# Hovering survey vehicle with relay float

**Who and why**
- An integrator equips one harbour authority's mine-clearance team.
- The team needs a battery-powered underwater vehicle that hovers, finds mine-like objects and classifies them. A tethered float relays pictures by radio. It carries no arm or charge.

**Performance**
- Working depth 100 m in sea water; pressure parts proof-tested at 15 bar; electrics IP68.
- Four hours at 200 W average, on 21.6 V nominal.
- After a flat battery, ready to dive within 10 minutes, on deck, with gloved hands and no tools.
- 1.2 m/s ahead; holds station in a 0.3 m/s cross-current.
- Anyone on deck can make the propellers dead. Without power, it surfaces.

**Size and handling**
- Stowage on the boat: 1,250 mm long, 900 mm wide, 600 mm high, without float and loose lines.
- Vehicle and float together: 60 kg at most.
- One-point lift: 1,300 N, snatch included. Carrying the stern by hand: 210 N. Tether pull: 300 N.

**What it must carry**
- Imaging sonar, 63 x 90 x 40 mm, looking 10° down.
- Two side-scan arrays, 18 x 260 x 18 mm, looking 25° down.
- Doppler log, 110 mm across; forward and downward cameras; two lamps; acoustic modem.
- The site's own sensor: a box of 166 x 170 x 29 mm and 2 kg, facing the seabed, 15 W. It must go on and off without opening a pressure housing.

**Volume and cost**
- Six a year.
- Made parts and their tooling: 15,000 euros a vehicle over the first year. Sensors and bought electronics have their own budget.

**Maker**
- A small marine-robotics workshop. No single tool may cost over 5,000 euros, and two fitters do all assembly.

## Design

## What the brief asks in numbers

- **Energy:** 200 W x 4 h = 800 Wh.
- **Drag ahead:** a frontal box of 0.80 x 0.29 m with a drag coefficient of 0.5 gives 86 N at 1.2 m/s.
- **Drag sideways:** 0.31 m² with a coefficient of 1 gives 14 N at 0.3 m/s.
- **Pressure:** 15 bar pushes on a 190 mm housing end with 43 kN.
- **Handling:** 1,300 N at one eye, 210 N at the stern, 300 N from the tether.

## Three choices that set the layout

| Question | Chosen | Rejected, and why |
|---|---|---|
| Ready in 10 minutes | A battery pod that slides out astern | Charging aboard: 800 Wh in 10 minutes is 4.8 kW, or 222 A at 21.6 V |
| Drive thrusters | Toed 18° fore and 22° aft | 45° gives 113 N ahead from four 40 N units, against 147 N here. The hull alone doesn't need the extra side thrust |
| Structure | 12 mm HDPE plate in a flooded, thin-skinned hull | 6 mm aluminium over the same 0.23 m² weighs 2.3 kg in water and needs about 3 litres more foam. HDPE floats |

The electronics housing lies on the centre line and the pod behind it. Wings on both sides hold the thrusters. The result is about 1,130 mm long with the pod's handle, 800 mm wide and 520 mm high to the mast's top.

## Eight thrusters, one type

Four thrusters lift and four drive. All are bought flooded units, 40 N ahead and 32 N astern at 12 A. They have no gearbox or shaft seal.

| Motion | Needed | Available |
|---|---|---|
| Ahead | 86 N | 2 x 40 x (0.91 + 0.93) = 147 N at rest; at 1.2 m/s the same power gives about 29 N a thruster, or 107 N |
| Sideways, no yaw | 14 N | 2 x (0.30 x 31 + 0.37 x 32) = 42 N |
| Propeller shaft | 68 W ideal for 40 N at 3,500 rpm: 0.19 Nm | 0.35 Nm rated |
| Down, on an even keel | about 7 N of spare buoyancy | 2 x 32 N aft and about 15 N from the fore pair: 79 N |

The aft toe sends the jets past the outside of the pod's guides.

The needs ahead and sideways are the hull's alone. The thrusts leave out losses in the tunnels, to be worked out before release. Float and tether may add 107 - 86 = 21 N ahead and 42 - 14 = 28 N across. Upright, the 6 mm tether takes about 5 N a metre at 1.2 m/s, or 500 N for 100 m, and trailing at a slant doesn't save enough. At 0.3 m/s, 100 m takes about 31 N upright, and less with slack to slant.

Each lift thruster hangs on a gusseted bracket. Full thrust asks 40 x 98 / (2 x 39.7) = 49 N of a bolt, which the printed feet carry on washers: 49 x 7 x 6 / (14 x 8²) = 2.3 MPa in bending, where PA12 yields near 45 MPa. Plastic sleeves, wetted by the sea, carry the shafts.

## Keeping out 15 bar

Both housings use 190 mm tube of 6061-T6, so one flange design serves four ends. The wall is 5 mm, and 4.5 mm at the seal bore: 1.5 x 190 / (2 x 4.5) = 32 MPa. The longer tube would buckle near 2.42 x 69,000 x (5 / 190)^2.5 / (0.92 x 1.98) = 10 MPa, or 100 bar. A cap is 14 mm thick over a 154 mm bore. As a freely supported plate it has 56 MPa in the middle. Even if the closest ports lay there, a 16 and a 10 mm hole 26 mm apart, half the metal between their centres would remain, at 112 MPa. The alloy yields near 270 MPa.

The mast is also a pressure housing, of ASA so that radio passes. Its 7.5 mm roof spans 36.4 mm and has about 11 MPa.

## A battery changed with gloves

The pack holds 21.6 V x 47 Ah = 1,015 Wh. The pod slides between two guides, with 1.2 mm play, over a cradle. Four 20 mm pins enter the dock plate 12 mm before the plug meets its socket, so the contacts don't do the aligning. The socket floats on rubber bushes.

Two levers hook behind the tail cap and reach 17 mm in from its rim. Seven degrees of swing lifts a hook 29 mm. Thumb screws lock the levers, so no tool is needed.

Carrying the stern by the pod's handle makes the pod a lever. The yoke that closes the cradle takes 210 x 447 / 99 = 950 N, or 475 N for each M5 screw.

## One-point lift

The eye passes through an aluminium hoop over the housing. Hoop and saddle clamp the frame between them, and each M6 screw takes 650 N into a steel barrel nut. If the hoop's feet could spread freely, its thinnest crown section, 20 x 13.1 mm, would have 650 x 112 / 572 = 127 MPa. Acetal would fail there, so this hoop is aluminium. The fore hoop lifts nothing and is acetal. The tether pulls on the same eye through a braided grip, so its plug on the housing takes no load.

## Pieces made six sets at a time

The cost aim and the tool limit rule out injection moulds. Hand-laid hulls would load the two fitters. Formed sheet needs one raised tool for each shell and a 4° lean on the sides. It can't form the deep ducts, so those are printed and need no tools.

| Pieces | Material | Process |
|---|---|---|
| Upper and lower shells | ASA, 2.9 mm as formed | vacuum forming, routing |
| Ducts, guides, levers, thruster brackets, chin bracket, camera hood | PA12 | powder printing |
| Frame, bridge, keel plate, skids, cell holders | HDPE | routing |
| Saddles, fore hoop, stringers, cradle, yoke, dock plate, blocks, wedges, key bracket, camera post, handle, rack disc | acetal | routing |
| Key pins | acetal | turning |
| Fuse boards, control board | FR4 | etching, assembly |
| Lifting hoop | 6061-T6 | routing, hard anodising |
| Tubes, flanges, caps | 6061-T6 | turning, drilling, hard anodising |
| Tray, float hanger | 5052-H32 | laser cutting, folding |
| Mast and its head | ASA | turning |
| Buoyancy blocks | closed-cell PVC foam | routing |
| Trim plates | 316 stainless | laser cutting |
| Float body | HDPE | rotational moulding |
| Float collar and anchor boss | HDPE | turning, spin welding |
| Float cap | PA12 | powder printing, seal faces turned |

No thread is cut in HDPE or foam; screws there go into nuts, barrel nuts, inserts or the threads of a neighbouring piece, but for one small tapping screw that holds a leak probe. Thrusters, sensors, cell pack, connectors, seals and A4 screws are bought.

## Trim and the site's sensor

Seven 6 mm plates hang on studs under the keel plate, reached through two bays in the belly. Each weighs about 2.8 N in water. The 2 kg box weighs 19.6 - 8.2 = 11.4 N there, so it replaces four plates. It passes a bay of 170 x 174 mm, ends 20 mm above the skids' soles and has a spare port on the fore cap.

## Cables

- Eight thrusters at 12 A take 96 A, and with the electronics the pack gives up to 102 A. The pod's plug and the single-pole connectors are rated at 125 A.
- The two poles couple by M16 and M18 threads, so the plugs can't be exchanged.
- Thruster and power leads enter the aft cap, sensor leads the fore cap. Inside, service coils let the fore cap come off 150 mm before its leads are unplugged.
- A magnet key in the brow feeds the main contactor's coil. Pull it, and the thrusters are dead.

## Assembly and service

1. Close and vacuum-test both housings.
2. Fit stringers, saddles and keel plate to the frame, then thrusters, drive ducts, guides, dock and foam.
3. Fit lower shell, skids, side-scan arrays and trim. The vehicle now stands by itself.
4. Lay in the housing, plug it up, and screw down the hoops with bridge, mast and eye.
5. Slide in the pod, fit the levers and the upper shell, and shackle the tether. Then build the float and join it to the tether.

To reach a thruster's fuse, slide out the pod so that its leads are dead, free the tether, take 18 screws from the upper shell and four from the hoops, then unplug the housing, lift it straight out between the foam blocks and open it.

## Check against the brief

| Target | Verdict |
|---|---|
| 1,250 x 900 x 600 mm | met: about 1,130 x 800 x 520 mm |
| 60 kg | met by the mass budget: 42 + 5.3 = 47.3 kg |
| 100 m, 15 bar, IP68 | to be tested, above all the mast's bonded head |
| 4 h at 200 W, 21.6 V | met with a new pack: 800 of 1,015 Wh; missed once cold or age leaves under 79% of that, so a cold pack must be warmed and an aged one replaced |
| 10 minutes, gloves, no tools | no tools: met, given a charged spare pod; time and gloves to be tested |
| 1.2 m/s; 0.3 m/s across | 1.2 m/s: missed at 100 m depth with the float in tow, though thrust exceeds the hull's drag; the link to the float must change before release. 0.3 m/s: to be tested with float and 100 m of tether, which upright would take more than the side thrust left (31 N against 28 N); work out its slant first, and if that isn't enough, thin the tether or toe the thrusters further |
| Dead by hand | met: magnet key |
| Surfaces without power | to be tested; about 7 N of spare buoyancy estimated |
| Lift 1,300 N | eye rated at 140 kg (1,373 N); whole path to be tested |
| Stern 210 N, tether 300 N | to be tested |
| Sensors and 2 kg box | sensors: met, all have seats and ports; the box fits, gets its 15 W from a fused port and goes on and off with both housings shut, but needs two through-holes for M6 studs, 70 mm apart and 11 mm ahead of its middle, to be agreed with the site |
| Six a year, two fitters | to be tested on the first build |
| 15,000 euros; 5,000 a tool | not costed; formed shells and printed ducts serve both, but the made parts, the forming tools and the float's mould need quotes before release |

Weak spots, which I accept unless a line says otherwise:
- Side thrust is under a third of thrust ahead. That is enough for the hull; for the tether it is still open.
- All four lift thrusters sit ahead of the centre of gravity, because the pod hangs astern. In steady heave the aft pair must run about twice as fast as the fore pair, which limits downward thrust to about 79 N.
- Lifted full of water, the lower shell's wings sag by an estimated 1.6 mm.
- Not accepted yet: the 12 V converter may reach 116 °C at full load; this needs measuring, and a heat pad to the tray if it passes the converter's rating.

design.py (build123d, millimetres) builds the pieces and their assembly, and ends with product, the parts list, where each made piece names the folder of its shop programs. Its other words: bodies: what moves as one, the first standing still; joins: how the copies of a body hold; joints: a tree, each at 0 in the pose drawn; after: joints that move first; holds_by: the pair that keeps a setting, or hand, or load; flexible: thin and springy; stops: copies that meet at the end of a range; cables: drawn only; order: each copy with the way it comes from, and how far; show: about six seconds of the product at work; comes_out: pulls right out; beside: lies by the product; yearly: how many are made in a year; spec: the ratings, loads, sizes and flows of such a product; drives: what moves each axis; tools: tool points with their payload; balances: it walks, flies, swims or balances. Part 1 of 4:

FILE: design.py
import functools
import math

from build123d import *

# Hovering survey AUV with eight thrusters, a quick-change battery pod and a tethered radio float. The bow points to -y.

# Shells
CROWN_Z, SEAM_Z, STERN_Y, DRAFT = 316, 120, 398, 4
LIP_Z, KEEL_Z, WALL = 124, 24, 2.9  # lower shell's lip and floor, and the wall as formed
# Table of offsets from the bow aft: crown x y, knuckle x y z, slope x y z, shoulder x y z, rim x y, chine z
RIBS = [
    (0, -125, 0, -166, 316, 0, -270, 281, 0, -380, 256, 0, -392, 88),
    (10, -125, 16, -165, 315, 24, -268, 276, 28, -378, 251, 32, -391, 88),
    (20, -125, 34, -162, 314, 52, -262, 254, 58, -366, 196, 66, -386, 88),
    (34, -124, 62, -152, 313, 90, -252, 248, 108, -352, 180, 120, -372, 88),
    (50, -120, 104, -136, 312, 145, -228, 246, 178, -320, 178, 190, -338, 88),
    (64, -112, 138, -114, 310, 195, -195, 246, 240, -282, 198, 252, -298, 88),
    (73, -98, 154, -86, 308, 232, -155, 246, 294, -252, 202, 308, -262, 76),
    (78, -75, 162, -56, 306, 260, -108, 243, 330, -170, 190, 350, -180, 62),
    (78, -50, 166, -28, 304, 275, -62, 236, 364, -100, 176, 388, -106, 58),
    (78, -30, 167, -5, 303, 280, -25, 228, 386, -46, 168, 408, -46, 64),
    (78, -12, 167, 15, 302, 272, 8, 222, 360, 0, 172, 376, 6, 72),
    (78, 5, 166, 35, 301, 254, 40, 210, 320, 42, 172, 334, 50, 80),
    (78, 22, 165, 55, 300, 234, 72, 196, 292, 75, 164, 305, 79, 84),
    (78, 40, 164, 78, 300, 226, 108, 190, 302, 114, 168, 315, 107, 86),
    (78, 58, 163, 100, 300, 230, 156, 224, 340, 166, 214, 354, 155, 88),
    (78, 76, 161, 122, 300, 236, 186, 234, 386, 200, 213, 404, 196, 88),
    (78, 95, 156, 145, 300, 232, 217, 233, 360, 262, 215, 378, 266, 88),
    (77, 115, 146, 166, 301, 215, 245, 230, 324, 320, 215, 340, 332, 88),
    (72, 135, 132, 184, 302, 188, 263, 226, 288, 354, 215, 300, 368, 88),
    (62, 152, 113, 197, 304, 150, 276, 220, 213, 356, 212, 218, 370, 86),
    (48, 163, 88, 204, 308, 112, 290, 226, 136, 364, 178, 154, 376, 78),
    (34, 168, 62, 208, 312, 80, 312, 260, 104, 430, 228, 130, 436, 64),
    (17, 170, 32, 210, 314, 42, 322, 288, 54, 446, 278, 68, 460, 52),
    (0, 170, 0, 210, 315, 0, 324, 292, 0, 446, 286, 0, 460, 48),
]
RIM_RIBS, RIM_SCREW_Z = (1.7, 3.55, 11.55, 19.7), 142  # rim blocks tie both shells to the frame
SEAM_RIBS, SEAM_SCREW_Z = (6.7, 8.3, 16), 132  # outside the tunnels, where the frame can't reach, seam blocks join the shells
LIP_SCREW_Z, LIP_INSET, LIP_LEAN = 115, 4.5, 13  # the lower shell's screw in each block
STERN_NOTCH, NOTCH_W = ((86, 316), (115, 410)), 34  # the latch paddles lie in these, and the shell lifts off past them
CROWN_SCREWS = [(62, -96), (62, 148)]
CAMERA_Z, CAMERA_PORT, KEY_Y, KEY_D = 224, 44, -229, 28
CHIN_BAY = (88, -362, -240)  # width, from y, to y
VENT_XY, VENT_D, EYE_SLOT = (124, 25), 6, (26, 42)  # they let the air out of the dome, and the shell lifts off over the eye
TETHER_SLIT = (10, 198)  # width, to y: the tether's slack end goes in behind the eye
PLUG_HOLE, DRAIN_XY, DRAIN_D = 14, (129, -28), 16  # a way for the 13 mm plugs of the outside leads, and the floor's drains

# Ducts and thrusters
DUCT_D, LINER, FORE_WELL_D = 78, 3, 100
LINER_PLAY, BOND_W = 0.2, 10  # a well's liner enters its shell's hole and is bonded under the skin by a flange
NOZZLE_GAP = 3  # between a lift thruster on the frame and the liners on the shells
WELLS = {True: (170, -170, 149), False: (254, 114, 130)}  # fore, aft: centre of the lift thruster
# fore, aft: mouth, toe, dip, distance to the thruster; the aft jets pass outside the pod's guides
TUNNELS = {True: ((236, -302, 170), 18, 16, 205), False: ((352, 175, 166), -22, 0, 70)}
NOZZLE_D, NOZZLE_L, FOOT_R, FOOT_PITCH, PROP_D = 94, 50, 52, 19, 76  # the thruster; four M3 on a 19 square
FOOT_HOLES = [(a * FOOT_PITCH / 2, b * FOOT_PITCH / 2) for b in (1, -1) for a in (1, -1)]
TAB, LUG_T, LUG_OUT, LUG_ALONG = 6, 8, 66, 42
BRACKET_T, BRACKET_W, BRACKET_H, GUSSET_T, BRACKET_FOOT = 12, 36, 53, 5, (66, 46)
BRACKET_BOLT, BRACKET_ROWS = 25, (8, 38)  # across, and from the thruster's foot: full thrust asks 50 N of a bolt

# Frame
PLATE_Z, PLATE_T, RIB_T = 103, 12, 20
DECK_Z = PLATE_Z + PLATE_T
PLATE_EDGE = [(56, -358), (148, -326), (192, -302), (240, -120), (282, 0), (302, 44), (290, 56), (274, 62), (296, 146), (368, 206), (324, 318), (284, 346), (146, 349), (116, 392)]
BAY_X, BAY_Y = 74, (-284, 260)
PLATE_PORTS = [(208, 2, 88), (150, -262, 44), (192, 200, 60), (192, 280, 60)]
SADDLE_Y, SADDLE_SCREW_X, HOOP_SCREW_X, HOOP_EAR_Z = (-55, 128), 85, 124, 135
FOOT_Y = (*SADDLE_Y, 193)  # a third saddle stands under the aft cap, aft of the centre of gravity
DOWEL, DOWEL_UP = (5, 16), 5  # in that saddle: it places and clocks the housing
BARREL, BARREL_IN = (10, 20), 16  # barrel nuts, and how far they lie within their piece
HOOP_R, HOOP_LINER, HOOP_LINER_ARC = 97.5, 3.2, (20, 70)  # the liners are squeezed 0.7
CABLE_WAY, EYE_BOSS, EYE_SHANK, HOOP_ANODE = (56, 288), 24, 40, (58, 279)
STRINGER_X, STRINGER_T, STRINGER_SCREWS = 145, 12, (20, 128, 236, 316)
STRINGER_NOSE_Z = 73  # the fore lift brackets are bolted through the stringers' noses
STRINGER_EDGE = [(-122, PLATE_Z), (-122, STRINGER_NOSE_Z), (-68, STRINGER_NOSE_Z), (20, 43), (250, 43), (328, 80), (328, PLATE_Z)]
ARCH_Z, KEEL_T, KEEL_SCREW_X, KEEL_Y = 68, 10, 70, (-192, 211)
SKID_X, SKID_Y, SKID_SEAT = 110, (-215, 340), 10
BRIDGE_T, BRIDGE_X, BRIDGE_Y, BRIDGE_SCREW_X, BRIDGE_SEAT = 12, 76, (-126, 170), 42, 8
WASHER_T, SMALL_WASHER_T = 1.6, 1  # under the M6 and M5 screws that clamp plastic against a metal thread
BRIDGE_Z = CROWN_Z - WALL - BRIDGE_T
CRADLE_Y, CRADLE_SCREW_X, CRADLE_X = 376, 110, 118
YOKE_Z, YOKE_EAR_Z, YOKE_R = 146, 170, 104
POD_PLAY, CRADLE_PLAY = 1.2, 0.2  # round the drawn tube, and under it: the pod lies on the cradle and on its key pins
DOCK_T, DOCK_SCREWS, DOCK_PLAY = 16, (-84, 84), 1  # pushed home, the pod leaves the hooks a millimetre to drop behind it
BRACE_SCREWS = [(104, 135), (104, 176)]  # they tie the dock plate to the guides
SOCKET_D, SOCKET_FLOAT, SOCKET_EAR, SOCKET_BOOT = 36, 1.5, 27, (28, 21)
BLOCK_T, BLOCK_L, BLOCK_BOLTS = 16, 58, (36, 50)
BLOCK_TOE = [(10.5, 109), (7.7, LIP_SCREW_Z), (6.7, 121)]  # inset and z of the arc that lies against the lower shell
POST_Y, POST_T, POST_BOLT = -294, 12, 13
FOAM_T, FOAM_Y, FOAM_SCREW_X, FOAM_X = 50, (-17, 34, 85, 166), 116, 97  # the housing lifts out between the blocks
FOAM_EDGE = [(FOAM_X, DECK_Z), (139, DECK_Z), (139, 172), (199, 172), (199, 232), (184, 258), (150, 280), (120, 295), (FOAM_X, 302)]
# Trim: 2.3 kg in plates on fixed studs, reached through two bays in the lower shell. Each plate weighs 2.8 N in water, and the studs take six.
# Fresh water takes three plates off. A payload of 2 kg and 0.8 litres (166 x 170 x 29) hangs on the aft studs in place of four plates, between the skids and 20 mm above their soles.
WEIGHT, WEIGHT_HOLE_X, STUD_NUT = (110, 64, 6), 35, 3
STACKS = {-83: 2, 174: 5}  # y, and plates for sea water
TRIM_BAY, PAYLOAD_BAY = (118, -119, -47), (170, 98, 272)  # width, from y, to y

# Pressure housings
AXIS_Z, TUBE_D = 178, 190
TUBE_WALL, SEAL_D, FLANGE_BORE, LIP_T, SPIGOT_L, CAP_T, PILOT = 5, 181, 154, 6, 30, 10, 4
RELIEF_D, RELIEF_L, RAMP_L = 182.6, 11, 3  # the rings pass the screw holes free, and a 15 degree ramp leads them into the seal bore
RING_Z, RING_D, CORD, GROOVE_D, FACE_RING_D, FACE_CORD = (-17.5, -24.5), 172, 3, 176.2, 158, 2.5  # metric cords squeezed by a fifth; the radial ones are stretched 2.4%
CAP_PCD, CAP_SEAT, TUBE_SCREW_Z, TUBE_SCREW_ANGLES, TUBE_SCREW_TAP, SINK_D = 172, 4.5, -7, (30, 90, 150, 210, 270, 330), 7.5, 9.4
MAIN_Y, POD_Y = (-208, 182), (302, 652)
END = LIP_T + CAP_T
NOSE_Y, TAIL_Y = POD_Y[0] - END, POD_Y[1] + END
DRIVE_X, DRIVE_UP, POWER_AT, TETHER_AT, DATA_AT, VENT_AT = (-50, -18, 18, 50), 32, (28, 56), (28, -58), (0, -58), (0, 58)  # the aft cap's ports
AFT_PORTS = [(x, s * DRIVE_UP) for s in (1, -1) for x in DRIVE_X]
# the fore cap's ports, each with the socket that its lead has on the rack
FORE_PORTS = {"sonar": ((0, -40), (0, 24)), "log": ((25, -40), (16, 24)), "down camera": ((-25, -40), (-16, 44)), "right array": ((50, -40), (-32, 44)), "left array": ((-50, -40), (32, 44)),
              "right lamp": ((45, -14), (-16, 24)), "left lamp": ((-45, -14), (-32, 24)), "camera": ((0, 26), (32, 24)), "mast": ((24, 26), (0, -36)), "modem": ((-24, 26), (0, 44)),
              "key": ((0, 50), (52, 20)), "payload": ((-50, 26), (16, 44))}
DEPTH_PORT, KEY_SCREWS, KEY_Z, KEY_T, CONNECTOR_H = ((50, 26), (40, -36)), [(9, 68), (-9, 68)], 280, 10, 24
PLUG_UP, PLUG_D, PLUG_L, RELIEF_AT, POD_VENT_AT = 52, 26, 26, (0, 52), (-30, -44)
KEY_PINS, KEY_PIN_D, KEY_PIN_L, KEY_PIN_SEAT = [(52, 44), (44, -46)], 20, 30, 13
ANODES, ANODE_T = {"fore": (0, -7), "aft": (0, 0), "nose": (0, 0), "tail": (30, -44)}, 9
HANDLE_X, HANDLE_L, HANDLE_T, HANDLE_UP = 52, 66, 16, 14
PACK_Y, PACK_L, HOLDER_T, ROD_R, ROD_ANGLES, ROD_L = 348, 210, 12, 69, (30, 150, 270), 290
POD_PROBE_UP, PROBE_HOLE_X = -82, 8

# Rack, from the housing's axis
SHEET, BEND_R, TRAY_UP, TRAY_X, TRAY_LEG, TRAY_Y = 4, 5, 8, 73, 30, (-164, MAIN_Y[1] + LIP_T - PILOT)
TRAY_SCREW_X, TRAY_SCREW_UP, DISC_SCREW_X, DISC_T, DISC_D, PROBE_UP = 40, -13, 66, 10, 179.4, -72
TRAY_SLOT = (4, -19, 76, 26)
EAR, SPACER, BOARD_T = 4.5, 7, 1.6
FUSE_BOARD, FUSE_HOLES, FUSE_Y = (132, 64), [(-61, -26), (55, -26), (-61, 8), (55, 8)], 32
VOLTS, FEED_X, SIGNAL_X, AUX_X, POWER_DX, PULSE_DX = 21.6, {"+BATT": 4, "GND": 18}, 32, 44, -4, 9  # the fuse board's terminals and sockets
CONTROL_SOCKETS = {"battery": 18, "lift": 6, "pod": -12, "drive": -26, "12 V": 18, "serial": -18, "leak": 0}
CONTROL_BOARD, CONTROL_HOLES, CONTROL_AT = (84, 56), [(-37, -23), (37, -23), (-37, 23), (37, 23)], (-26, -66)
# bought units: size, screw ears
UNITS = {"Speed controller": ((26, 50, 16), [(8, 29), (-8, -29)]), "Contactor": ((44, 40, 56), [(16, 24), (-16, -24)]), "Fuse holder": ((28, 12, 18), [(18, 0), (-18, 0)]),
         "Gyro": ((38, 56, 34), [(-12, 32), (12, -32)]), "Network switch": ((84, 32, 46), [(30, 20), (-30, 20)]),
         "Computer": ((118, 48, 52), [(63, -12), (-63, -12)]), "Tether modem": ((40, 48, 34), [(0, 28), (0, -28)]),
         "Float radio": ((56, 60, 34), [(18, 34), (-18, -34)]), "Float battery": ((56, 58, 40), [(18, 33), (-18, -33)])}
ESC_Y = 109

# Battery release
GUIDE_X, GUIDE_SCREWS = 112, [(124, 300), (124, 338)]
HORN = [(402, 138, 128, 200), (440, 148, 132, 202), (490, 148, 138, 200), (560, 128, 148, 196), (630, 104, 160, 190)]  # y, outer x, z from, z to
LATCH_ANGLE, HINGE_Y, HINGE_R, LEVER_W, LEVER_SWING, LOCK_R, HOOK_T, FORK_W = 28, 430, 118, 20, 7, 87, 13, 36
LOCK_SEAT, LOCK_EASE = 2, 5  # a lock screw's collar sits in the slotted hook; eased, it frees the hook and stays in the cap
HEEL, WASHER_GAP = (-26, -8), 0.8  # from the hinge; the room of the spring washer that keeps a lever where it is put
PADDLE_Y, PADDLE_R, PADDLE_SKEW = 306, 116, 28

# Mast and sensors
MAST_Y, MAST_D, MAST_H, MAST_FOOT, MAST_PCD, HEAD_D, HEAD_H = 18, 38, 189, 66, 53, 52, 30
MAST_BORE, PILOT_D, PUCK_D, PUCK_H = 24, 30, 36, 10
HEAD_LAP, PUCK_PLAY, PUCK_GAP = 12, 0.2, 0.5  # the head's bonded lap, and the room beside and over the receiver
MODEM_Y, MODEM_D, MODEM_H, MODEM_PCD = -92, 52, 60, 40
CAMERA_L, CAMERA_SCREW = 56, 12
LOG_Y, LOG_D, DOWN_Y, DOWN_D, POD_H = 25, 110, -160, 46, 32
LOG_SCREWS = [(a * 30, b * 30) for a in (1, -1) for b in (1, -1)]
LAMP_AT, LAMP_D, LAMP_L, LAMP_SCREW = (100, -285), 36, 52, 13
SONAR, SONAR_AT, SONAR_TILT, CHEEK = (63, 90, 40), (0, -294, 70), 10, 8
SONAR_SCREWS, CHIN_SCREWS = (-28, 10), [(-18, -335), (18, -335)]
ARRAY, ARRAY_AT, ARRAY_DIP, ARRAY_SCREWS = (18, 260, 18), (174, 110, 44), 25, (-100, 100)  # a side-scan array: size, middle of its back, and how far it looks down
RECESS_L, RECESS_Z, RECESS_R, RECESS_EDGE = 282, 56, 6, 10  # its recess in the belly: length and height of the roof, inner and outer radius
WEDGE_T, WEDGE_Z, WEDGE_SCREW_Z = 16, (37, 82), (63, 75)

# Float
FLOAT_AT, FLOAT_R, FLOAT_Z, NECK_D, NECK_Z, TOWER_D, TOWER_H = (970, 452), 135, 128, 140, 252, 76, 76
FLOAT_WALL, MOUTH_D, FLOAT_PCD, ANCHOR_DIP, ANCHOR_R = 5, 126, 112, 35, 133
COLLAR_T, COLLAR_L, COLLAR_BORE, BUNG_L = 6, 16, 96, 14  # the turned collar in the mouth, and the cap's spigot in it
LID_RING, LID_GROOVE, LID_RING_Z = (88, 4), (89.6, 5.4), -8  # bore and cord; diameter and width: squeezed radially by a fifth
BOSS_D, BOSS_T, BOSS_HOLE, ANCHOR_HOLE, ANCHOR_RING, ANCHOR_GLAND = 42, 6, 32, 16.2, (16, 2.5), (20, 3.4)  # the anchor's turned boss, sealed likewise
PANEL_Z, PANEL_IN, PANEL_OUT = 40, 19, 33  # the tower's flats for the switch, in front, and the charging socket
BALLAST_Z, PAD, PAD_FITTED = 40, (32, 60), 14  # a sponge pad, 20 thick when free, keeps the ballast down, and takes up 4 mm either way
CAP_Z = NECK_Z + COLLAR_T
HANGER_Z = CAP_Z - BUNG_L
HANGER_X, HANGER_W, HANGER_L, HANGER_LEG, HANGER_SCREW = -30, 70, HANGER_Z - BALLAST_Z - PAD_FITTED, 58, 29
PAD_X, FLOAT_PROBE_X = -5, 21  # under the hanger's foot
FLOAT_UNITS = {"Float radio": -52, "Float battery": -132}  # below the hanger's top
ANTENNA_D, ANTENNA_L, ANTENNA_BASE = 18, 490, (42, 38)

# Tether
JOINT_D, JOINT_L = 18, 90  # the connector between the tether and the float's tail
EYE_UP, EYE_BORE, EYE_WIRE = 19, 20, 8  # the lifting eye takes its pull, over the centre of gravity
SHACKLE_D, SHACKLE_L, SHACKLE_DROOP = 4, 30, 6  # a soft shackle: cord, loop, and its slope at rest
GRIP_EYE, GRIP_CORD, GRIP_D, GRIP_SLEEVE, GRIP_DROP = 12, 4, 9, (62, 172), 5  # the braided grip; its sleeve from the eye, and under the line of pull

PITCH = {3: 0.5, 4: 0.7, 5: 0.8, 6: 1.0, 8: 1.25, 10: 1.5}
CLEAR = {3: 3.4, 4: 4.5, 5: 5.5, 6: 6.6, 8: 9}
UP, DOWN, AFT, FORE = (0, 0, 1), (0, 0, -1), (0, 1, 0), (0, -1, 0)
ON, UNDER = (Align.CENTER, Align.CENTER, Align.MIN), (Align.CENTER, Align.CENTER, Align.MAX)
SIDES = (1, -1)
PAIRS = [(fore, side) for fore in (True, False) for side in SIDES]


# ---------------------------------------------------------------- features and places

def both(points):
    return [(side * p[0], *p[1:]) for p in points for side in SIDES]


def polar(r, angle):
    return r * math.cos(math.radians(angle)), r * math.sin(math.radians(angle))


def seat(at, out=UP):
    """A place on a face: z points out of it."""
    return Plane(tuple(at), z_dir=tuple(out)).location


def level(points, z, out=UP):
    return [seat((x, y, z), out) for x, y in points]


def bore(places, d, depth):
    with Locations(*places):
        Cylinder(d / 2, depth, align=UNDER, mode=Mode.SUBTRACT)


def tap(places, d, depth):
    """Blind threads, drilled three pitches deeper."""
    bore(places, d, depth)
    bore(places, round(d - PITCH[d], 1), depth + 3 * PITCH[d])


def block(x, y, z, mode=Mode.ADD):
    with Locations((min(x), min(y), min(z))):
        Box(abs(x[1] - x[0]), abs(y[1] - y[0]), abs(z[1] - z[0]), align=Align.MIN, mode=mode)


def rod(d, z0, z1, at=(0, 0), mode=Mode.ADD):
    with Locations((*at, min(z0, z1))):
        Cylinder(d / 2, abs(z1 - z0), align=ON, mode=mode)


def turned(profile):
    """The half section of a round piece, from (radius, z) corners."""
    with BuildSketch(Plane.XZ) as section:
        with BuildLine():
            Polyline(*profile, close=True)
        make_face()
    return section.sketch.faces()[0]


def hexagon(across, z0, z1):
    with BuildSketch(Plane.XY.offset(z0)) as flats:
        RegularPolygon(across / 2, 6, major_radius=False)
    extrude(flats.sketch, amount=z1 - z0)


def outline(points):
    """A sketch region through corners, whichever way round they run."""
    area = sum(a[0] * b[1] - a[1] * b[0] for a, b in zip(points, [*points[1:], points[0]]))
    Polygon(*(points if area > 0 else points[::-1]), align=None)


def corners(sketch, *points):
    return [min(sketch.vertices(), key=lambda v: math.dist((v.X, v.Y), p)) for p in points]


def across(y, thickness):
    """The place of a plate that stands across the vehicle, centred at y."""
    return Plane.XZ.offset(-y - thickness / 2).location


def end(y, way):
    """The place of a housing's end: z points out of the tube, y up."""
    return Plane((0, y, AXIS_Z), (-way, 0, 0), (0, way, 0)).location


def tunnel(fore, side=1):
    """The plane at a tunnel's forward mouth: z runs aft along it, and x points to the thruster's foot."""
    (x, y, z), toe, dip, _ = TUNNELS[fore]
    return Plane(Pos(side * x, y, z) * Rot(0, 0, -side * toe) * Rot(-dip, 0, 0) * Plane((0, 0, 0), UP if fore else (-side, 0, 0), AFT).location)


def drive_place(fore, side=1):
    return tunnel(fore, side).offset(TUNNELS[fore][3]).location * Rot(180, 0, 0)


def lift_place(fore, side=1):
    x, y, z = WELLS[fore]
    return Pos(side * x, y, z) * Rot(0, 0, 90 if fore else 90 + 90 * side)


def bracket_place(fore, side):
    return lift_place(fore, side) * Plane((FOOT_R, 0, DECK_Z - WELLS[fore][2]), (0, 1, 0), (1, 0, 0)).location


def lug_place(fore, way):
    """Where a right-hand tunnel liner is screwed down; x points inboard, and way is 1 for the inlet."""
    at = (drive_place(fore) * Pos(0, 0, way * LUG_ALONG)).position
    return Pos(at.X, at.Y, DECK_Z) * Rot(0, 0, 180 - TUNNELS[fore][1]) * Pos(LUG_OUT, 0, 0)


def latch_place(side=1):
    """At a latch's hinge: x runs aft, y away from the pod, z along the hinge."""
    x, z = polar(1, LATCH_ANGLE)
    return Plane((side * x * HINGE_R, HINGE_Y, AXIS_Z + z * HINGE_R), AFT, (z, 0, -side * x)).location


def on_tray(x, y, above):
    return Pos(x, y, AXIS_Z + TRAY_UP - SHEET * (not above)) * Rot(0, 180 * (not above), 0)


def on_hanger(name):
    return Plane((HANGER_X + SHEET, 0, FLOAT_UNITS[name]), (0, 1, 0), (1, 0, 0)).location


THRUSTERS = {f"{'fore' if fore else 'aft'} {'right' if side > 0 else 'left'} {job}": (place(fore, side), side if fore else -side)
             for job, place in (("lift", lift_place), ("drive", drive_place)) for fore, side in PAIRS}  # place and hand
LUGS = [tuple(lug_place(fore, way).position)[:2] for fore in (True, False) for way in SIDES]
ENDS = [end(MAIN_Y[0], -1), end(MAIN_Y[1], 1), end(POD_Y[0], -1), end(POD_Y[1], 1)]
FORE_FACE, AFT_FACE, NOSE_FACE, TAIL_FACE = (place * Pos(0, 0, END) for place in ENDS)
CAP_SCREWS = [polar(CAP_PCD / 2, 60 * k) for k in range(6)]
LOCKS = [polar(LOCK_R, angle) for angle in (180 - LATCH_ANGLE, LATCH_ANGLE)]
RODS = [polar(ROD_R, angle) for angle in ROD_ANGLES]
MAST_SCREWS = [polar(MAST_PCD / 2, 90 + 120 * k) for k in range(3)]
MODEM_SCREWS = [polar(MODEM_PCD / 2, 270 + 120 * k) for k in range(3)]
FLOAT_SCREWS = [polar(FLOAT_PCD / 2, 90 * k) for k in range(4)]
SONAR_PLACE = Pos(*SONAR_AT) * Rot(SONAR_TILT, 0, 0)
ARRAYS = [Pos(side * ARRAY_AT[0], *ARRAY_AT[1:]) * Rot(0, 0, 90 - 90 * side) * Rot(0, ARRAY_DIP, 0) * Pos(ARRAY[0] / 2, 0, 0) for side in SIDES]
SHACKLE = Pos(0, SADDLE_Y[1], CROWN_Z + EYE_UP) * Rot(-SHACKLE_DROOP, 0, 0) * Pos(0, (EYE_BORE - SHACKLE_D) / 2, 0)
FLOAT_FLAT = Pos(0, 0, FLOAT_Z) * Rot(0, -90 - ANCHOR_DIP, 0) * Pos(0, 0, ANCHOR_R)
FLOAT_ANCHOR = FLOAT_FLAT * Pos(0, 0, BOSS_T)
FLOAT_PROBE = Plane((FLOAT_PROBE_X, 0, -HANGER_L), AFT, DOWN).location
PANELS = [seat((0, -side * PANEL_OUT, PANEL_Z), (0, -side, 0)) for side in SIDES]
RACK = [*(("Speed controller", on_tray(x, ESC_Y, above)) for above in (True, False) for x in DRIVE_X), ("Contactor", on_tray(0, -65, True)), ("Tether modem", on_tray(-46, -66, True)),
        ("Fuse holder", on_tray(52, -126, True) * Rot(0, 0, 90)), ("Network switch", on_tray(0, -134, True)), ("Computer", on_tray(0, -126, False)), ("Gyro", on_tray(45, -65, False))]
BOARDS = [(on_tray(0, FUSE_Y, True), FUSE_HOLES), (on_tray(0, FUSE_Y, False), FUSE_HOLES), (on_tray(*CONTROL_AT, False), CONTROL_HOLES)]
UNIT_SCREWS = [place * Pos(*ear) for name, place in RACK for ear in UNITS[name][1]]
BOARD_SCREWS = [place * Pos(*hole) for place, holes in BOARDS for hole in holes]


# ---------------------------------------------------------------- shells

def fair(points, t):
    """The point at t, from 0 to len(points) - 1, on the fair curve (a cubic B-spline) of a control polygon."""
    p = [points[0] * 2 - points[1], *points, points[-1] * 2 - points[-2]]
    k = min(max(int(t), 0), len(points) - 2)
    s = t - k
    weights = ((1 - s) ** 3, 3 * s**3 - 6 * s * s + 4, 1 + 3 * s + 3 * s * s - 3 * s**3, s**3)
    return sum((q * (w / 6) for q, w in zip(p[k:k + 4], weights)), Vector())


def flipped(points):
    return [Vector(-p.X, p.Y, p.Z) for p in points]


@functools.cache
def net(upper):
    """Control polygons of a shell's ribs, from its flat to its rim, with a mirrored rib beyond each end."""
    rims = [Vector(*r[11:13]) for r in RIBS]
    rims = [*flipped(rims[1:2]), *rims, *flipped(rims[-2:-1])]
    ribs, lean = [], math.tan(math.radians(DRAFT))
    for r, before, rim, after in zip(RIBS, rims, rims[1:], rims[2:]):
        inward = Vector(UP).cross(after - before).normalized()
        edge = lambda inset, z: rim + inward * inset + Vector(0, 0, z)
        if upper:
            crown, knuckle, slope, shoulder = Vector(*r[:2], CROWN_Z), Vector(*r[2:5]), Vector(*r[5:8]), Vector(*r[8:11])
            skirt = [edge(h * lean, SEAM_Z + h) for h in ((shoulder.Z - SEAM_Z) * 0.65, (shoulder.Z - SEAM_Z) * 0.35, 8, -8)]
            ribs.append([crown, crown * 0.4 + Vector(*r[2:4], CROWN_Z) * 0.6, knuckle, knuckle * 0.7 + slope * 0.3, slope, slope * 0.4 + shoulder * 0.6, shoulder, *skirt])
        else:  # the underside
            keel, chine = Vector(r[0] * 1.7, r[1] * 1.7, KEEL_Z), edge(28, r[13])
            floor = Vector(chine.X, chine.Y, KEEL_Z) - keel
            ribs.append([keel, keel + floor * 0.15, keel + floor * 0.35 + Vector(0, 0, 4), chine, edge(6.5, 108), edge(5, LIP_Z - 2), edge(4, LIP_Z + 10)])
    return [flipped(ribs[1]), *ribs, flipped(ribs[-2])]


@functools.cache
def rib(upper, u):
    return [fair(row, u + 1) for row in zip(*net(upper))]


@functools.cache
def skin(upper, u, v):
    """A shell's point and outward normal: u counts the ribs from the bow, v the rows from the flat."""
    at = fair(rib(upper, u), v)
    normal = (fair(rib(upper, u), v + 0.001) - at).cross(fair(rib(upper, u + 0.001), v) - fair(rib(upper, u - 0.001), v)).normalized()
    return at, (normal if v else Vector(UP)) * (1 if upper else -1)


def array_recess(depth):
    """The room of the right-hand side-scan array, grown by depth. Its wall leans by the array's dip, and its ends are ramps of 45 degrees."""
    (x, y, z), top, dip = ARRAY_AT, RECESS_Z - RECESS_R, math.radians(ARRAY_DIP)
    wall = lambda high: (x + RECESS_R / math.cos(dip) + (high - z) * math.tan(dip), high)
    half = RECESS_L / 2 - RECESS_R
    with BuildPart(mode=Mode.PRIVATE) as room:
        with BuildSketch(Plane.XZ.offset(-y)):
            outline([wall(0), wall(top), (400, top), (400, 0)])
        extrude(amount=RECESS_L, both=True)
        with BuildSketch(Plane.YZ):
            outline([(y - half - top, 0), (y - half, top), (y + half, top), (y + half + top, 0)])
        extrude(amount=450, mode=Mode.INTERSECT)
        offset(amount=RECESS_R + depth)
    return room.part


@functools.cache
def hull(upper, depth=0.0):
    """The solid within a shell's outer face, or within the face that lies depth under it."""
    stations, rows, wires = list(range(3 * len(RIBS) - 2)), 4 * (len(net(upper)[0]) - 1), []
    for k in range(rows + 1):
        half = [at - normal * depth for at, normal in (skin(upper, u / 3, k / 4) for u in stations)]
        half = [Vector(p.X * (0 < u < stations[-1]), p.Y, p.Z if k < rows else net(upper)[0][-1].Z) for u, p in enumerate(half)]
        ways = [Vector(half[1].X, 0, 0), Vector(-half[-2].X, 0, 0)]
        wires.append(Wire([Edge.make_spline(half, ways, parameters=stations, scale=False), Edge.make_spline(flipped(half[::-1]), ways[::-1], parameters=stations, scale=False)]))
    if upper:
        return Solid.make_loft(wires)
    with BuildPart(mode=Mode.PRIVATE) as belly:
        add(Solid.make_loft(wires))
        recess = array_recess(depth)
        add([recess, recess.mirror(Plane.YZ)], mode=Mode.SUBTRACT)
        fillet([edge for face in belly.faces() for wire in face.inner_wires() for edge in wire.edges()], RECESS_EDGE - depth)
    return belly.part.solid()


def skin_at(upper, u, z):
    """A shell's point and outward normal where rib u passes the height z, near the rim."""
    high = len(net(upper)[0]) - 1
    low = high - 4
    while high - low > 0.001:
        v = (low + high) / 2
        low, high = (v, high) if (fair(rib(upper, u), v).Z > z) == upper else (low, v)
    return skin(upper, u, v)


def rim_seat(u, side):
    """The place of a block: on the skirt's outer face, with x outward and y up."""
    at, normal = skin_at(True, u, RIM_SCREW_Z)
    heading = Vector(side * normal.X, normal.Y).normalized()
    return Plane((side * at.X, at.Y, RIM_SCREW_Z), heading, heading.cross(Vector(UP))).location


def skirt_screw(z):
    """The place of a screw's head on the skirt, from its block's place."""
    return Pos((RIM_SCREW_Z - z) * math.tan(math.radians(DRAFT)), z - RIM_SCREW_Z) * Rot(0, 0, DRAFT) * Rot(0, 90, 0)


LIP_SCREW = Pos(-LIP_INSET, LIP_SCREW_Z - RIM_SCREW_Z) * Rot(0, 0, -LIP_LEAN) * Rot(0, 90, 0)


def lip_seat(u, side):
    """The place of a screw's head on the lower shell's lip; where the lip is hollow, the head stands on its edge."""
    out = max(Plane(rim_seat(u, 1) * LIP_SCREW).to_local_coords(skin_at(False, u + aside, LIP_SCREW_Z)[0]).Z for aside in (-0.04, 0, 0.04))
    return rim_seat(u, side) * LIP_SCREW * Pos(0, 0, out)


RIM_BLOCKS, SEAM_BLOCKS = ([rim_seat(u, side) for u in ribs for side in SIDES] for ribs in (RIM_RIBS, SEAM_RIBS))
RIM_SCREWS, SEAM_SCREWS = [place * skirt_screw(RIM_SCREW_Z) for place in RIM_BLOCKS], [place * skirt_screw(SEAM_SCREW_Z) for place in SEAM_BLOCKS]
LIP_SCREWS = [lip_seat(u, side) for u in (*SEAM_RIBS, *RIM_RIBS) for side in SIDES]
BLOCK_SCREWS = [place * Pos(-inset, DECK_Z - RIM_SCREW_Z, 0) for place in RIM_BLOCKS for inset in BLOCK_BOLTS]
SKID_SCREWS = both([(SKID_X, y) for y in FOOT_Y])
RIM_HOLES, LIP_HOLES = ([place * Pos(0, 0, 4) for place in places] for places in ([*RIM_SCREWS, *SEAM_SCREWS], LIP_SCREWS))
LINER_RIM = 2 * (LINER + LINER_PLAY)
ROOF_HOLES = [((0, MAST_Y), MAST_FOOT + 3), ((0, MODEM_Y), MODEM_D + 5), *((p, VENT_D) for p in both([VENT_XY])), *((p, CLEAR[4]) for p in both(CROWN_SCREWS)), ((0, KEY_Y), KEY_D),
              *((p, FORE_WELL_D + LINER_RIM) for p in both([WELLS[True][:2]])), *((p, DUCT_D + LINER_RIM) for p in both([WELLS[False][:2]]))]
FLOOR_HOLES = [((0, LOG_Y), LOG_D + 4), ((0, DOWN_Y), DOWN_D + 4), *((p, LAMP_D + 6) for p in both([LAMP_AT])), *((p, DUCT_D + LINER_RIM) for p in both([w[:2] for w in WELLS.values()])),
               *((p, CLEAR[6]) for p in SKID_SCREWS), *((p, DRAIN_D) for p in both([DRAIN_XY]))]
# openings with round corners, on the centre line: width, from y, to y, corner
FLOOR_BAYS = {"sonar's bay": (*CHIN_BAY, 10), "trim bay": (*TRIM_BAY, 8), "payload bay": (*PAYLOAD_BAY, 8)}
# openings that are cut from the side: place, diameter, depth
MOUTHS = [*((tunnel(fore, side).offset(t).location * Rot(180, 0, 0), DUCT_D, depth) for side in SIDES for fore, t, depth in ((True, -80, 170), (False, -40, 110))),
          *((tunnel(False, side).offset(260).location, DUCT_D, 140) for side in SIDES), (seat((0, -400, CAMERA_Z), FORE), CAMERA_PORT, 60)]
OUTLETS = [(tunnel(True, side).offset(400).location, DUCT_D, 170) for side in SIDES]
ARRAY_HOLES = [(place * seat((2 - ARRAY[0] / 2, y, 0), (1, 0, 0)), d, 8) for place in ARRAYS for y, d in ((0, PLUG_HOLE), *((y, CLEAR[5]) for y in ARRAY_SCREWS))]


def bay(width, front, back, corner):
    with BuildSketch(mode=Mode.PRIVATE) as opening:
        with Locations((0, (front + back) / 2)):
            RectangleRounded(width, back - front, corner)
    return opening.sketch


def roof_openings():
    """The slots in the upper shell, by name."""
    with BuildSketch(mode=Mode.PRIVATE) as slot:
        add(bay(EYE_SLOT[0], SADDLE_Y[1] - EYE_SLOT[1] / 2, SADDLE_Y[1] + EYE_SLOT[1] / 2, 7))
        add(bay(TETHER_SLIT[0], SADDLE_Y[1], TETHER_SLIT[1], 4.5))
    with BuildSketch(mode=Mode.PRIVATE) as notch:
        front, back = (Vector(*p) for p in STERN_NOTCH)
        with Locations((front + back) / 2):
            RectangleRounded((back - front).length + NOTCH_W, NOTCH_W, 8, rotation=(back - front).get_angle(Vector(1, 0)))
    return {"lifting eye's slot": slot.sketch, "right paddle's notch": notch.sketch, "left paddle's notch": notch.sketch.mirror(Plane.YZ)}


def make_upper_shell():
    with BuildPart() as shell:
        add(hull(True))
        block((-450, 450), (-450, STERN_Y), (SEAM_Z, 400), Mode.INTERSECT)
        add(hull(True, WALL), mode=Mode.SUBTRACT)
        with BuildSketch(Plane.XY.offset(140)):
            for at, d in ROOF_HOLES:
                with Locations(at):
                    Circle(d / 2)
            for opening in roof_openings().values():
                add(opening)
        extrude(amount=200, mode=Mode.SUBTRACT)
        for d, depth in sorted({m[1:] for m in MOUTHS}):
            bore([m[0] for m in MOUTHS if m[1:] == (d, depth)], d, depth)
        bore(RIM_HOLES, CLEAR[4], 12)
    return shell.part


def make_lower_shell():
    with BuildPart() as shell:
        add(hull(False))
        block((-450, 450), (-450, STERN_Y), (0, LIP_Z), Mode.INTERSECT)
        add(hull(False, WALL), mode=Mode.SUBTRACT)
        with BuildSketch():
            for at, d in FLOOR_HOLES:
                with Locations(at):
                    Circle(d / 2)
            for sizes in FLOOR_BAYS.values():
                add(bay(*sizes))
        extrude(amount=LIP_Z, mode=Mode.SUBTRACT)
        bore([outlet[0] for outlet in OUTLETS], *OUTLETS[0][1:])
        bore(LIP_HOLES, CLEAR[4], 12)
        for d, depth in sorted({hole[1:] for hole in ARRAY_HOLES}):
            bore([hole[0] for hole in ARRAY_HOLES if hole[1] == d], d, depth)
    return shell.part


@functools.cache
def well_liner(fore, upper):
    """A right-hand well's wall from the thruster's nozzle to a shell's outer face, with a flange that lies under the skin."""
    x, y, z = WELLS[fore]
    d, gap = (FORE_WELL_D, -3) if fore and upper else (DUCT_D, NOZZLE_GAP)
    start, stop = (z + NOZZLE_L / 2 + gap, CROWN_Z) if upper else (z - NOZZLE_L / 2 - gap, 0)
    with BuildPart(mode=Mode.PRIVATE) as flange:
        rod(d + 2 * (LINER + BOND_W), start, stop, (x, y))
        add(hull(upper, WALL), mode=Mode.INTERSECT)
        add(hull(upper, WALL + LINER), mode=Mode.SUBTRACT)
    with BuildPart() as liner:
        rod(d + 2 * LINER, start, stop, (x, y))
        add(hull(upper), mode=Mode.INTERSECT)
        add(flange.part)
        rod(d, 0, CROWN_Z, (x, y), Mode.SUBTRACT)
        if gap < 0:  # it slips over the nozzle
            chamfer(liner.edges().filter_by(GeomType.CIRCLE).group_by(Axis.Z)[0].sort_by(SortBy.RADIUS)[0], 1.2)
    return liner.part


@functools.cache
def flooded_room():
    """What lies a millimetre within both shells."""
    halves = [split(hull(upper, WALL + 1), Plane.XY.offset(LIP_Z + 1), Keep.TOP if upper else Keep.BOTTOM, Mode.PRIVATE) for upper in (True, False)]
    return halves[0] + halves[1]


@functools.cache
def tunnel_liner(fore, way):
    """A right-hand tunnel's inlet (way 1) or outlet: a tube with a tab for half of the thruster's foot, and a lug for the frame."""
    place, start = drive_place(fore), NOZZLE_L / 2 + 0.3
    with BuildPart() as liner:
        with BuildSketch(Plane(place).offset(way * start)):
            Circle(DUCT_D / 2 + LINER)
        extrude(amount=way * 270)
        add(flooded_room(), mode=Mode.INTERSECT)
        with BuildSketch(Plane(place * Rot(90, 0, 0))):  # tab and web
            outline([(FOOT_R, way * 0.3), (FOOT_R + TAB, way * 0.3), (FOOT_R + TAB, way * 40), (34, way * 56), (34, way * start), (FOOT_R, way * start)])
        extrude(amount=16, both=True)
        with BuildSketch(Plane(lug_place(fore, way))):  # lug
            SlotCenterToCenter(2 * (LUG_OUT - 30), 20)
            Rectangle(100, 30, align=(Align.MIN, Align.CENTER), mode=Mode.SUBTRACT)
            Circle(10)
        extrude(amount=LUG_T)
        if not fore:
            with Locations(lug_place(fore, way) * Pos(18 - LUG_OUT, 0, 0)):
                Box(36, 20, 40, align=ON)
        bore([place * Pos(0, 0, 300)], DUCT_D, 600)
        bore([lug_place(fore, way) * Pos(0, 0, LUG_T)], CLEAR[5], LUG_T)
        bore([place * seat((FOOT_R + TAB, y, z), (1, 0, 0)) for y, z in FOOT_HOLES], CLEAR[3], TAB)
        bore([place * seat((FOOT_R + TAB, 0, 0), (1, 0, 0))], 8, TAB)
    return liner.part


def left(part):
    return mirror(part, Plane.YZ)


def make_right_fore_well(): return well_liner(True, True)
def make_left_fore_well(): return left(well_liner(True, True))
def make_right_aft_well(): return well_liner(False, True)
def make_left_aft_well(): return left(well_liner(False, True))
def make_right_fore_funnel(): return well_liner(True, False)
def make_left_fore_funnel(): return left(well_liner(True, False))
def make_right_aft_funnel(): return well_liner(False, False)
def make_left_aft_funnel(): return left(well_liner(False, False))
def make_right_fore_inlet(): return tunnel_liner(True, 1)
def make_left_fore_inlet(): return left(tunnel_liner(True, 1))
def make_right_fore_outlet(): return tunnel_liner(True, -1)
def make_left_fore_outlet(): return left(tunnel_liner(True, -1))
def make_right_aft_inlet(): return tunnel_liner(False, 1)
def make_left_aft_inlet(): return left(tunnel_liner(False, 1))
def make_right_aft_outlet(): return tunnel_liner(False, -1)
def make_left_aft_outlet(): return left(tunnel_liner(False, -1))


def make_camera_hood():
    back = POST_Y - POST_T / 2 - CAMERA_L - 1.5
    with BuildPart() as hood:
        with BuildSketch(Plane.XZ.offset(-back)):
            with Locations((0, CAMERA_Z)):
                Circle(CAMERA_PORT / 2 - 0.1)
        extrude(amount=50)
        add(hull(True), mode=Mode.INTERSECT)
        bore([seat((0, back, CAMERA_Z), AFT)], CAMERA_PORT - 5, 50)
    return hood.part


# ---------------------------------------------------------------- frame

def xy(places):
    return [(place.position.X, place.position.Y) for place in places]


BRACKET_BOLTS = xy(bracket_place(*pair) * Pos(x, 0, out) for pair in PAIRS for x, out in both([(BRACKET_BOLT, row) for row in BRACKET_ROWS]))
NOSE_BOLTS = [at for at in BRACKET_BOLTS if abs(abs(at[0]) - STRINGER_X) < 1]  # these pass through a stringer too
PLATE_BOLTS = [at for at in BRACKET_BOLTS if at not in NOSE_BOLTS]
WEDGE_Y = [ARRAY_AT[1] + y for y in ARRAY_SCREWS]
DOCK_Y = NOSE_Y - DOCK_PLAY - DOCK_T / 2
LAMP_SCREWS = both([(LAMP_AT[0], LAMP_AT[1] + s * LAMP_SCREW) for s in SIDES])
WEIGHT_SCREWS = both([(WEIGHT_HOLE_X, y) for y in STACKS])
FOAM_SCREWS = both([(FOAM_SCREW_X, y) for y in FOAM_Y])


def saddle_points(x, ys=SADDLE_Y):
    return both([(x, y) for y in ys])


def make_frame_plate():
    """Polyethylene holds no thread: every screw passes through it."""
    holes = [(CLEAR[6], [*saddle_points(SADDLE_SCREW_X, FOOT_Y), *saddle_points(HOOP_SCREW_X), *FOAM_SCREWS]), (CLEAR[3], LAMP_SCREWS), (PLUG_HOLE, both([LAMP_AT])),
             (CLEAR[5], [*BRACKET_BOLTS, *xy(BLOCK_SCREWS), *((x, DOCK_Y) for x in DOCK_SCREWS), *both([(POST_BOLT, POST_Y), (CRADLE_SCREW_X, CRADLE_Y)]),
                         *saddle_points(STRINGER_X, STRINGER_SCREWS), *both(LUGS), *both(GUIDE_SCREWS), *CHIN_SCREWS])]
    with BuildPart() as plate:
        with BuildSketch() as plan:
            outline([*PLATE_EDGE, *((-x, y) for x, y in PLATE_EDGE[::-1])])
            fillet(plan.vertices(), 12)
            with Locations((0, sum(BAY_Y) / 2)):
                RectangleRounded(2 * BAY_X, BAY_Y[1] - BAY_Y[0], 10, mode=Mode.SUBTRACT)
            with Locations((0, NOSE_Y - DOCK_PLAY - 0.5)):
                RectangleRounded(2 * BAY_X, 220, 6, align=(Align.CENTER, Align.MIN), mode=Mode.SUBTRACT)
            for x, y, d in [*both(PLATE_PORTS), *both([(*w[:2], NOZZLE_D + 4) for w in WELLS.values()])]:
                with Locations((x, y)):
                    Circle(d / 2, mode=Mode.SUBTRACT)
            for d, points in holes:
                with Locations(*points):
                    Circle(d / 2, mode=Mode.SUBTRACT)
        extrude(amount=PLATE_T)
    return plate.part


def edge_seats(xs, y, thickness, out):
    return [seat((x, y, thickness / 2), out) for x in xs]


def barrel_seats(xs, y, thickness, out):
    """Screw holes in a plate's edge, each crossed by the hole of its barrel nut."""
    bore(edge_seats(xs, y, thickness, out), CLEAR[6], BARREL_IN + 11)
    bore(level([(x, y - out[1] * BARREL_IN) for x in xs], thickness), BARREL[0] + 0.2, thickness)


def make_saddle():
    foot = KEEL_Z + WALL
    with BuildPart() as saddle:
        with BuildSketch() as plan:
            half = [(92, ARCH_Z), (92, foot), (126, foot), (138, 60), (138, PLATE_Z)]
            outline([*half, *((-x, y) for x, y in half[::-1])])
            fillet(corners(plan, (92, ARCH_Z), (-92, ARCH_Z), (138, 60), (-138, 60)), 8)
            with Locations((0, AXIS_Z)):
                Circle(TUBE_D / 2, mode=Mode.SUBTRACT)
        extrude(amount=RIB_T)
        tap(edge_seats((SADDLE_SCREW_X, -SADDLE_SCREW_X), PLATE_Z, RIB_T, AFT), 6, 21)
        barrel_seats((HOOP_SCREW_X, -HOOP_SCREW_X), PLATE_Z, RIB_T, AFT)
        bore(edge_seats((0,), AXIS_Z - TUBE_D / 2 + DOWEL_UP, RIB_T, AFT), DOWEL[0] - 0.1, DOWEL[1])
        tap(edge_seats((SKID_X, -SKID_X), foot, RIB_T, FORE), 6, 21)
        tap(edge_seats((KEEL_SCREW_X, -KEEL_SCREW_X), ARCH_Z, RIB_T, FORE), 5, 17)
    return saddle.part


def hoop(leg):
    """Its feet are screwed down hard on the frame; its rubber liners press the housing onto the saddle."""
    with BuildPart() as piece:
        with BuildSketch() as plan:
            half = [(136, DECK_Z), (136, HOOP_EAR_Z), (leg, HOOP_EAR_Z), (leg, 226), (62, BRIDGE_Z)]
            outline([*half, *((-x, y) for x, y in half[::-1])])
            fillet(corners(plan, *both([(leg, HOOP_EAR_Z)])), 6)
            fillet(corners(plan, *both([(leg, 226)])), 60)
            with Locations((0, AXIS_Z)):
                Circle(HOOP_R, mode=Mode.SUBTRACT)
                Rectangle(2 * HOOP_R, 100, align=(Align.CENTER, Align.MAX), mode=Mode.SUBTRACT)
            with Locations((0, CABLE_WAY[1])):
                RectangleRounded(CABLE_WAY[0], 30, 6, align=(Align.CENTER, Align.MAX), mode=Mode.SUBTRACT)
        extrude(amount=RIB_T)
        bore(edge_seats((HOOP_SCREW_X, -HOOP_SCREW_X), HOOP_EAR_Z, RIB_T, AFT), CLEAR[6], HOOP_EAR_Z - DECK_Z)
        tap(edge_seats((BRIDGE_SCREW_X, -BRIDGE_SCREW_X), BRIDGE_Z, RIB_T, AFT), 6, 16)
    return piece.part


def make_hoop(): return hoop(112)


def make_lifting_hoop():
    """Aluminium. Its boss rises through bridge and shell, and the eye is bolted through it, metal on metal."""
    with BuildPart() as piece:
        add(hoop(107))
        block((-EYE_BOSS / 2, EYE_BOSS / 2), (BRIDGE_Z, CROWN_Z), (0, RIB_T))
        fillet(piece.edges().filter_by(Axis.Z).filter_by_position(Axis.Y, BRIDGE_Z - 1, BRIDGE_Z + 1).filter_by_position(Axis.X, -EYE_BOSS, EYE_BOSS), 4.5)
        bore(edge_seats((0,), CROWN_Z, RIB_T, AFT), CLEAR[8], CROWN_Z - CABLE_WAY[1])
        tap(level([HOOP_ANODE], RIB_T), 5, BLIND)
    return piece.part


def make_bridge():
    """The notch round the eye's boss leads the dome's air to the slot in the shell."""
    with BuildPart() as bridge:
        with BuildSketch():
            with Locations((0, sum(BRIDGE_Y) / 2)):
                RectangleRounded(2 * BRIDGE_X, BRIDGE_Y[1] - BRIDGE_Y[0], 34)
            add(bay(EYE_BOSS + 10, SADDLE_Y[1] - EYE_SLOT[1] / 2, BRIDGE_Y[1] + 10, 7), mode=Mode.SUBTRACT)
            for d, points in ((PILOT_D + 0.2, [(0, MAST_Y), (0, MODEM_Y)]), (5, both(CROWN_SCREWS)),  # the last take heat-set inserts
                              (CLEAR[4], [*((x, y + MODEM_Y) for x, y in MODEM_SCREWS), *((x, y + MAST_Y) for x, y in MAST_SCREWS)]), (CLEAR[6], saddle_points(BRIDGE_SCREW_X))):
                with Locations(*points):
                    Circle(d / 2, mode=Mode.SUBTRACT)
        extrude(amount=BRIDGE_T)
        bore(level(saddle_points(BRIDGE_SCREW_X), BRIDGE_T), 13, BRIDGE_SEAT)
    return bridge.part

def make_keel_plate():
    with BuildPart() as plate:
        with BuildSketch():
            with Locations((0, sum(KEEL_Y) / 2)):
                RectangleRounded(164, KEEL_Y[1] - KEEL_Y[0], 16)
            for d, points in ((CLEAR[5], saddle_points(KEEL_SCREW_X, FOOT_Y)), (CLEAR[6], WEIGHT_SCREWS), (CLEAR[4], [(x, y + LOG_Y) for x, y in LOG_SCREWS]), (CLEAR[3], both([(CAMERA_SCREW, DOWN_Y)]))):
                with Locations(*points):
                    Circle(d / 2, mode=Mode.SUBTRACT)
        extrude(amount=KEEL_T)
    return plate.part


def make_skid():
    front, back = SKID_Y
    with BuildPart() as skid:
        with BuildSketch() as plan:
            outline([(front + 50, 0), (back - 40, 0), (back, KEEL_Z - 5), (back, KEEL_Z), (front, KEEL_Z), (front, KEEL_Z - 5)])
            fillet(corners(plan, (front + 50, 0), (back - 40, 0)), 60)
        extrude(amount=RIB_T)
        bore(edge_seats(FOOT_Y, 0, RIB_T, FORE), CLEAR[6], KEEL_Z)
        bore(edge_seats(FOOT_Y, 0, RIB_T, FORE), 11, SKID_SEAT)
    return skid.part


def make_cradle():
    with BuildPart() as cradle:
        with BuildSketch() as plan:
            half = [(30, 47), (CRADLE_X, 80), (CRADLE_X, PLATE_Z)]
            outline([*half, *((-x, y) for x, y in half[::-1])])
            fillet(corners(plan, *both(half[:2])), 8)
            with Locations((0, AXIS_Z + POD_PLAY - CRADLE_PLAY)):
                Circle(TUBE_D / 2 + POD_PLAY, mode=Mode.SUBTRACT)
        extrude(amount=RIB_T)
        tap(edge_seats((CRADLE_SCREW_X, -CRADLE_SCREW_X), PLATE_Z, RIB_T, AFT), 5, 15)
    return cradle.part


def make_yoke():
    """It closes the cradle to a ring, so that the stern can be carried by the pod's handle."""
    with BuildPart() as yoke:
        with BuildSketch() as plan:
            with Locations((0, AXIS_Z)):
                Circle(YOKE_R)
            with Locations((0, YOKE_Z)):
                Rectangle(2 * CRADLE_X, YOKE_EAR_Z - YOKE_Z, align=(Align.CENTER, Align.MIN))
                Rectangle(2 * CRADLE_X, 100, align=(Align.CENTER, Align.MAX), mode=Mode.SUBTRACT)
            fillet(corners(plan, *both([(YOKE_R, YOKE_EAR_Z)])), 2.5)
            with Locations((0, AXIS_Z)):
                Circle(TUBE_D / 2 + POD_PLAY, mode=Mode.SUBTRACT)
                Rectangle(TUBE_D + 2 * POD_PLAY, 100, align=(Align.CENTER, Align.MAX), mode=Mode.SUBTRACT)
        extrude(amount=RIB_T)
        bore(edge_seats((CRADLE_SCREW_X, -CRADLE_SCREW_X), YOKE_EAR_Z, RIB_T, AFT), CLEAR[5], YOKE_EAR_Z - YOKE_Z)
    return yoke.part


def make_stringer():
    """A beam under the frame plate, which carries the pod's overhang."""
    with BuildPart() as stringer:
        with BuildSketch() as plan:
            outline(STRINGER_EDGE)
            fillet(corners(plan, *STRINGER_EDGE[1:-1]), 5)
        extrude(amount=STRINGER_T)
        tap(edge_seats(STRINGER_SCREWS, PLATE_Z, STRINGER_T, AFT), 5, 15)
        bore(edge_seats([y for x, y in NOSE_BOLTS if x > 0], PLATE_Z, STRINGER_T, AFT), CLEAR[5], PLATE_Z - STRINGER_NOSE_Z)
        bore(level([(y, z) for y in WEDGE_Y for z in WEDGE_SCREW_Z], STRINGER_T), CLEAR[5], STRINGER_T)
    return stringer.part


def make_array_wedge():
    """It stands on a stringer's side, behind the wall of the recess: an array's screw clamps array and shell to it."""
    (x, _, z), (low, high), back = ARRAY_AT, WEDGE_Z, STRINGER_X + STRINGER_T / 2
    face = Pos(x, z, WEDGE_T / 2) * Rot(0, 0, -ARRAY_DIP) * seat((-WALL, 0, 0), (1, 0, 0))
    slope = lambda up: (face.position.X + (up - face.position.Y) * math.tan(math.radians(ARRAY_DIP)), up)
    with BuildPart() as wedge:
        with BuildSketch():
            outline([(back, low), slope(low), slope(RECESS_Z), (slope(RECESS_Z)[0], high), (back, high)])
        extrude(amount=WEDGE_T)
        tap([face], 5, 16)
        tap([seat((back, up, WEDGE_T / 2), (-1, 0, 0)) for up in WEDGE_SCREW_Z], 5, 15)
    return wedge.part


def make_key_bracket():
    with BuildPart() as bracket:
        with BuildSketch():
            with Locations((0, KEY_Z - AXIS_Z)):
                RectangleRounded(30, 41, 2, align=(Align.CENTER, Align.MAX))
            with Locations(*KEY_SCREWS):
                Circle(CLEAR[4] / 2, mode=Mode.SUBTRACT)
        extrude(amount=KEY_T)
        tap(edge_seats((0,), KEY_Z - AXIS_Z, KEY_T, AFT), 5, 14)
    return bracket.part


def make_dock_plate():
    """It stands on the frame and is screwed to the front of both guides. The key pins carry the pod's nose in it; the socket floats."""
    with BuildPart() as dock:
        with BuildSketch() as plan:
            half = [(GUIDE_X, DECK_Z), (GUIDE_X, 190), (66, 240), (20, 268)]
            outline([*half, *((-x, y) for x, y in half[::-1])])
            fillet(corners(plan, *both(half[1:])), 20)
            with Locations((0, AXIS_Z)):
                for d, points in ((SOCKET_D + 2 * SOCKET_FLOAT, [(0, PLUG_UP)]), (KEY_PIN_D + 0.6, both(KEY_PINS)), (4, [(0, PLUG_UP + s * SOCKET_EAR) for s in SIDES]),
                                  (56, [(0, -13)]), (44, both([(66, -3)]))):
                    with Locations(*points):
                        Circle(d / 2, mode=Mode.SUBTRACT)
            with Locations(*both(BRACE_SCREWS)):
                Circle(CLEAR[5] / 2, mode=Mode.SUBTRACT)
        extrude(amount=DOCK_T)
        tap(edge_seats(DOCK_SCREWS, DECK_Z, DOCK_T, FORE), 5, 15)
    return dock.part


def make_lift_bracket():
    """A web for the thruster's foot, on two gusseted feet. Driver and cable pass between the gussets."""
    heights, (width, length), inner = [w[2] - DECK_Z for w in WELLS.values()], BRACKET_FOOT, BRACKET_W / 2 - GUSSET_T
    with BuildPart() as bracket:
        with BuildSketch(Plane.YZ):
            outline([(0, 0), (BRACKET_H, 0), (BRACKET_H, BRACKET_T), (LUG_T, length), (0, length)])
        extrude(amount=BRACKET_W / 2, both=True)
        with BuildSketch(Plane.XZ):
            RectangleRounded(width, length, 6, align=(Align.CENTER, Align.MIN))
        extrude(amount=-LUG_T)
        block((-inner, inner), (0, BRACKET_H), (BRACKET_T, length), Mode.SUBTRACT)
        bore(level({(x, y + h) for x, y in FOOT_HOLES for h in heights}, BRACKET_T), CLEAR[3], BRACKET_T)
        bore(level([(0, h) for h in heights], BRACKET_T), PLUG_HOLE, BRACKET_T)
        bore([seat((side * BRACKET_BOLT, LUG_T, row), AFT) for row in BRACKET_ROWS for side in SIDES], CLEAR[5], LUG_T)
    return bracket.part


def shell_block(screw_z, thread_depth, back):
    """Its toe lies against the lower shell's lip and its nose against the skirt, which a chamfer leads on. back: inset and z of its inner corners, from the top."""
    flat = lambda inset, z: (-inset, z - RIM_SCREW_Z)
    nose = lambda z: flat(WALL + 0.2 + (z - RIM_SCREW_Z) * math.tan(math.radians(DRAFT)), z)
    toe, throat = [flat(*p) for p in BLOCK_TOE], flat(BLOCK_TOE[-1][0], LIP_Z + 1)
    with BuildPart() as piece:
        with BuildSketch() as side:
            with BuildLine():
                ThreePointArc(*toe)
                Polyline(toe[-1], throat, nose(screw_z - 4), nose(screw_z + 2.5), flat(WALL + 2, screw_z + 6), *(flat(*p) for p in back), toe[0])
            make_face()
            fillet(corners(side, throat, flat(*back[-2])), 3.5)
        extrude(amount=BLOCK_T / 2, both=True)
        tap([skirt_screw(screw_z) * Pos(0, 0, -WALL - 0.19)], 4, thread_depth)
        tap([LIP_SCREW * Pos(0, 0, -WALL)], 4, 11)
    return piece.part


def make_rim_block():
    with BuildPart() as piece:
        add(shell_block(RIM_SCREW_Z, 15, [(24, RIM_SCREW_Z + 6), (BLOCK_L, DECK_Z + 20), (BLOCK_L, DECK_Z), (23, DECK_Z), (16, BLOCK_TOE[0][1])]))
        tap([seat((-inset, DECK_Z - RIM_SCREW_Z, 0), FORE) for inset in BLOCK_BOLTS], 5, 15)
    return piece.part


def make_seam_block(): return shell_block(SEAM_SCREW_Z, 10, [(16, SEAM_SCREW_Z + 6), (23, LIP_Z), (23, LIP_SCREW_Z), (16, BLOCK_TOE[0][1])])


def make_camera_post():
    with BuildPart() as post:
        with BuildSketch():
            with Locations((0, DECK_Z)):
                Rectangle(42, CAMERA_Z - DECK_Z, align=(Align.CENTER, Align.MIN))
            with Locations((0, CAMERA_Z)):
                Circle(21)
                Circle(PLUG_HOLE / 2, mode=Mode.SUBTRACT)
            with Locations(*both([(CAMERA_SCREW, CAMERA_Z)])):
                Circle(CLEAR[3] / 2, mode=Mode.SUBTRACT)
        extrude(amount=POST_T)
        tap(edge_seats((POST_BOLT, -POST_BOLT), DECK_Z, POST_T, FORE), 5, 15)
    return post.part


SONAR_SEATS = [SONAR_PLACE * seat((side * (SONAR[0] / 2 + CHEEK), y, 0), (side, 0, 0)) for side in SIDES for y in SONAR_SCREWS]
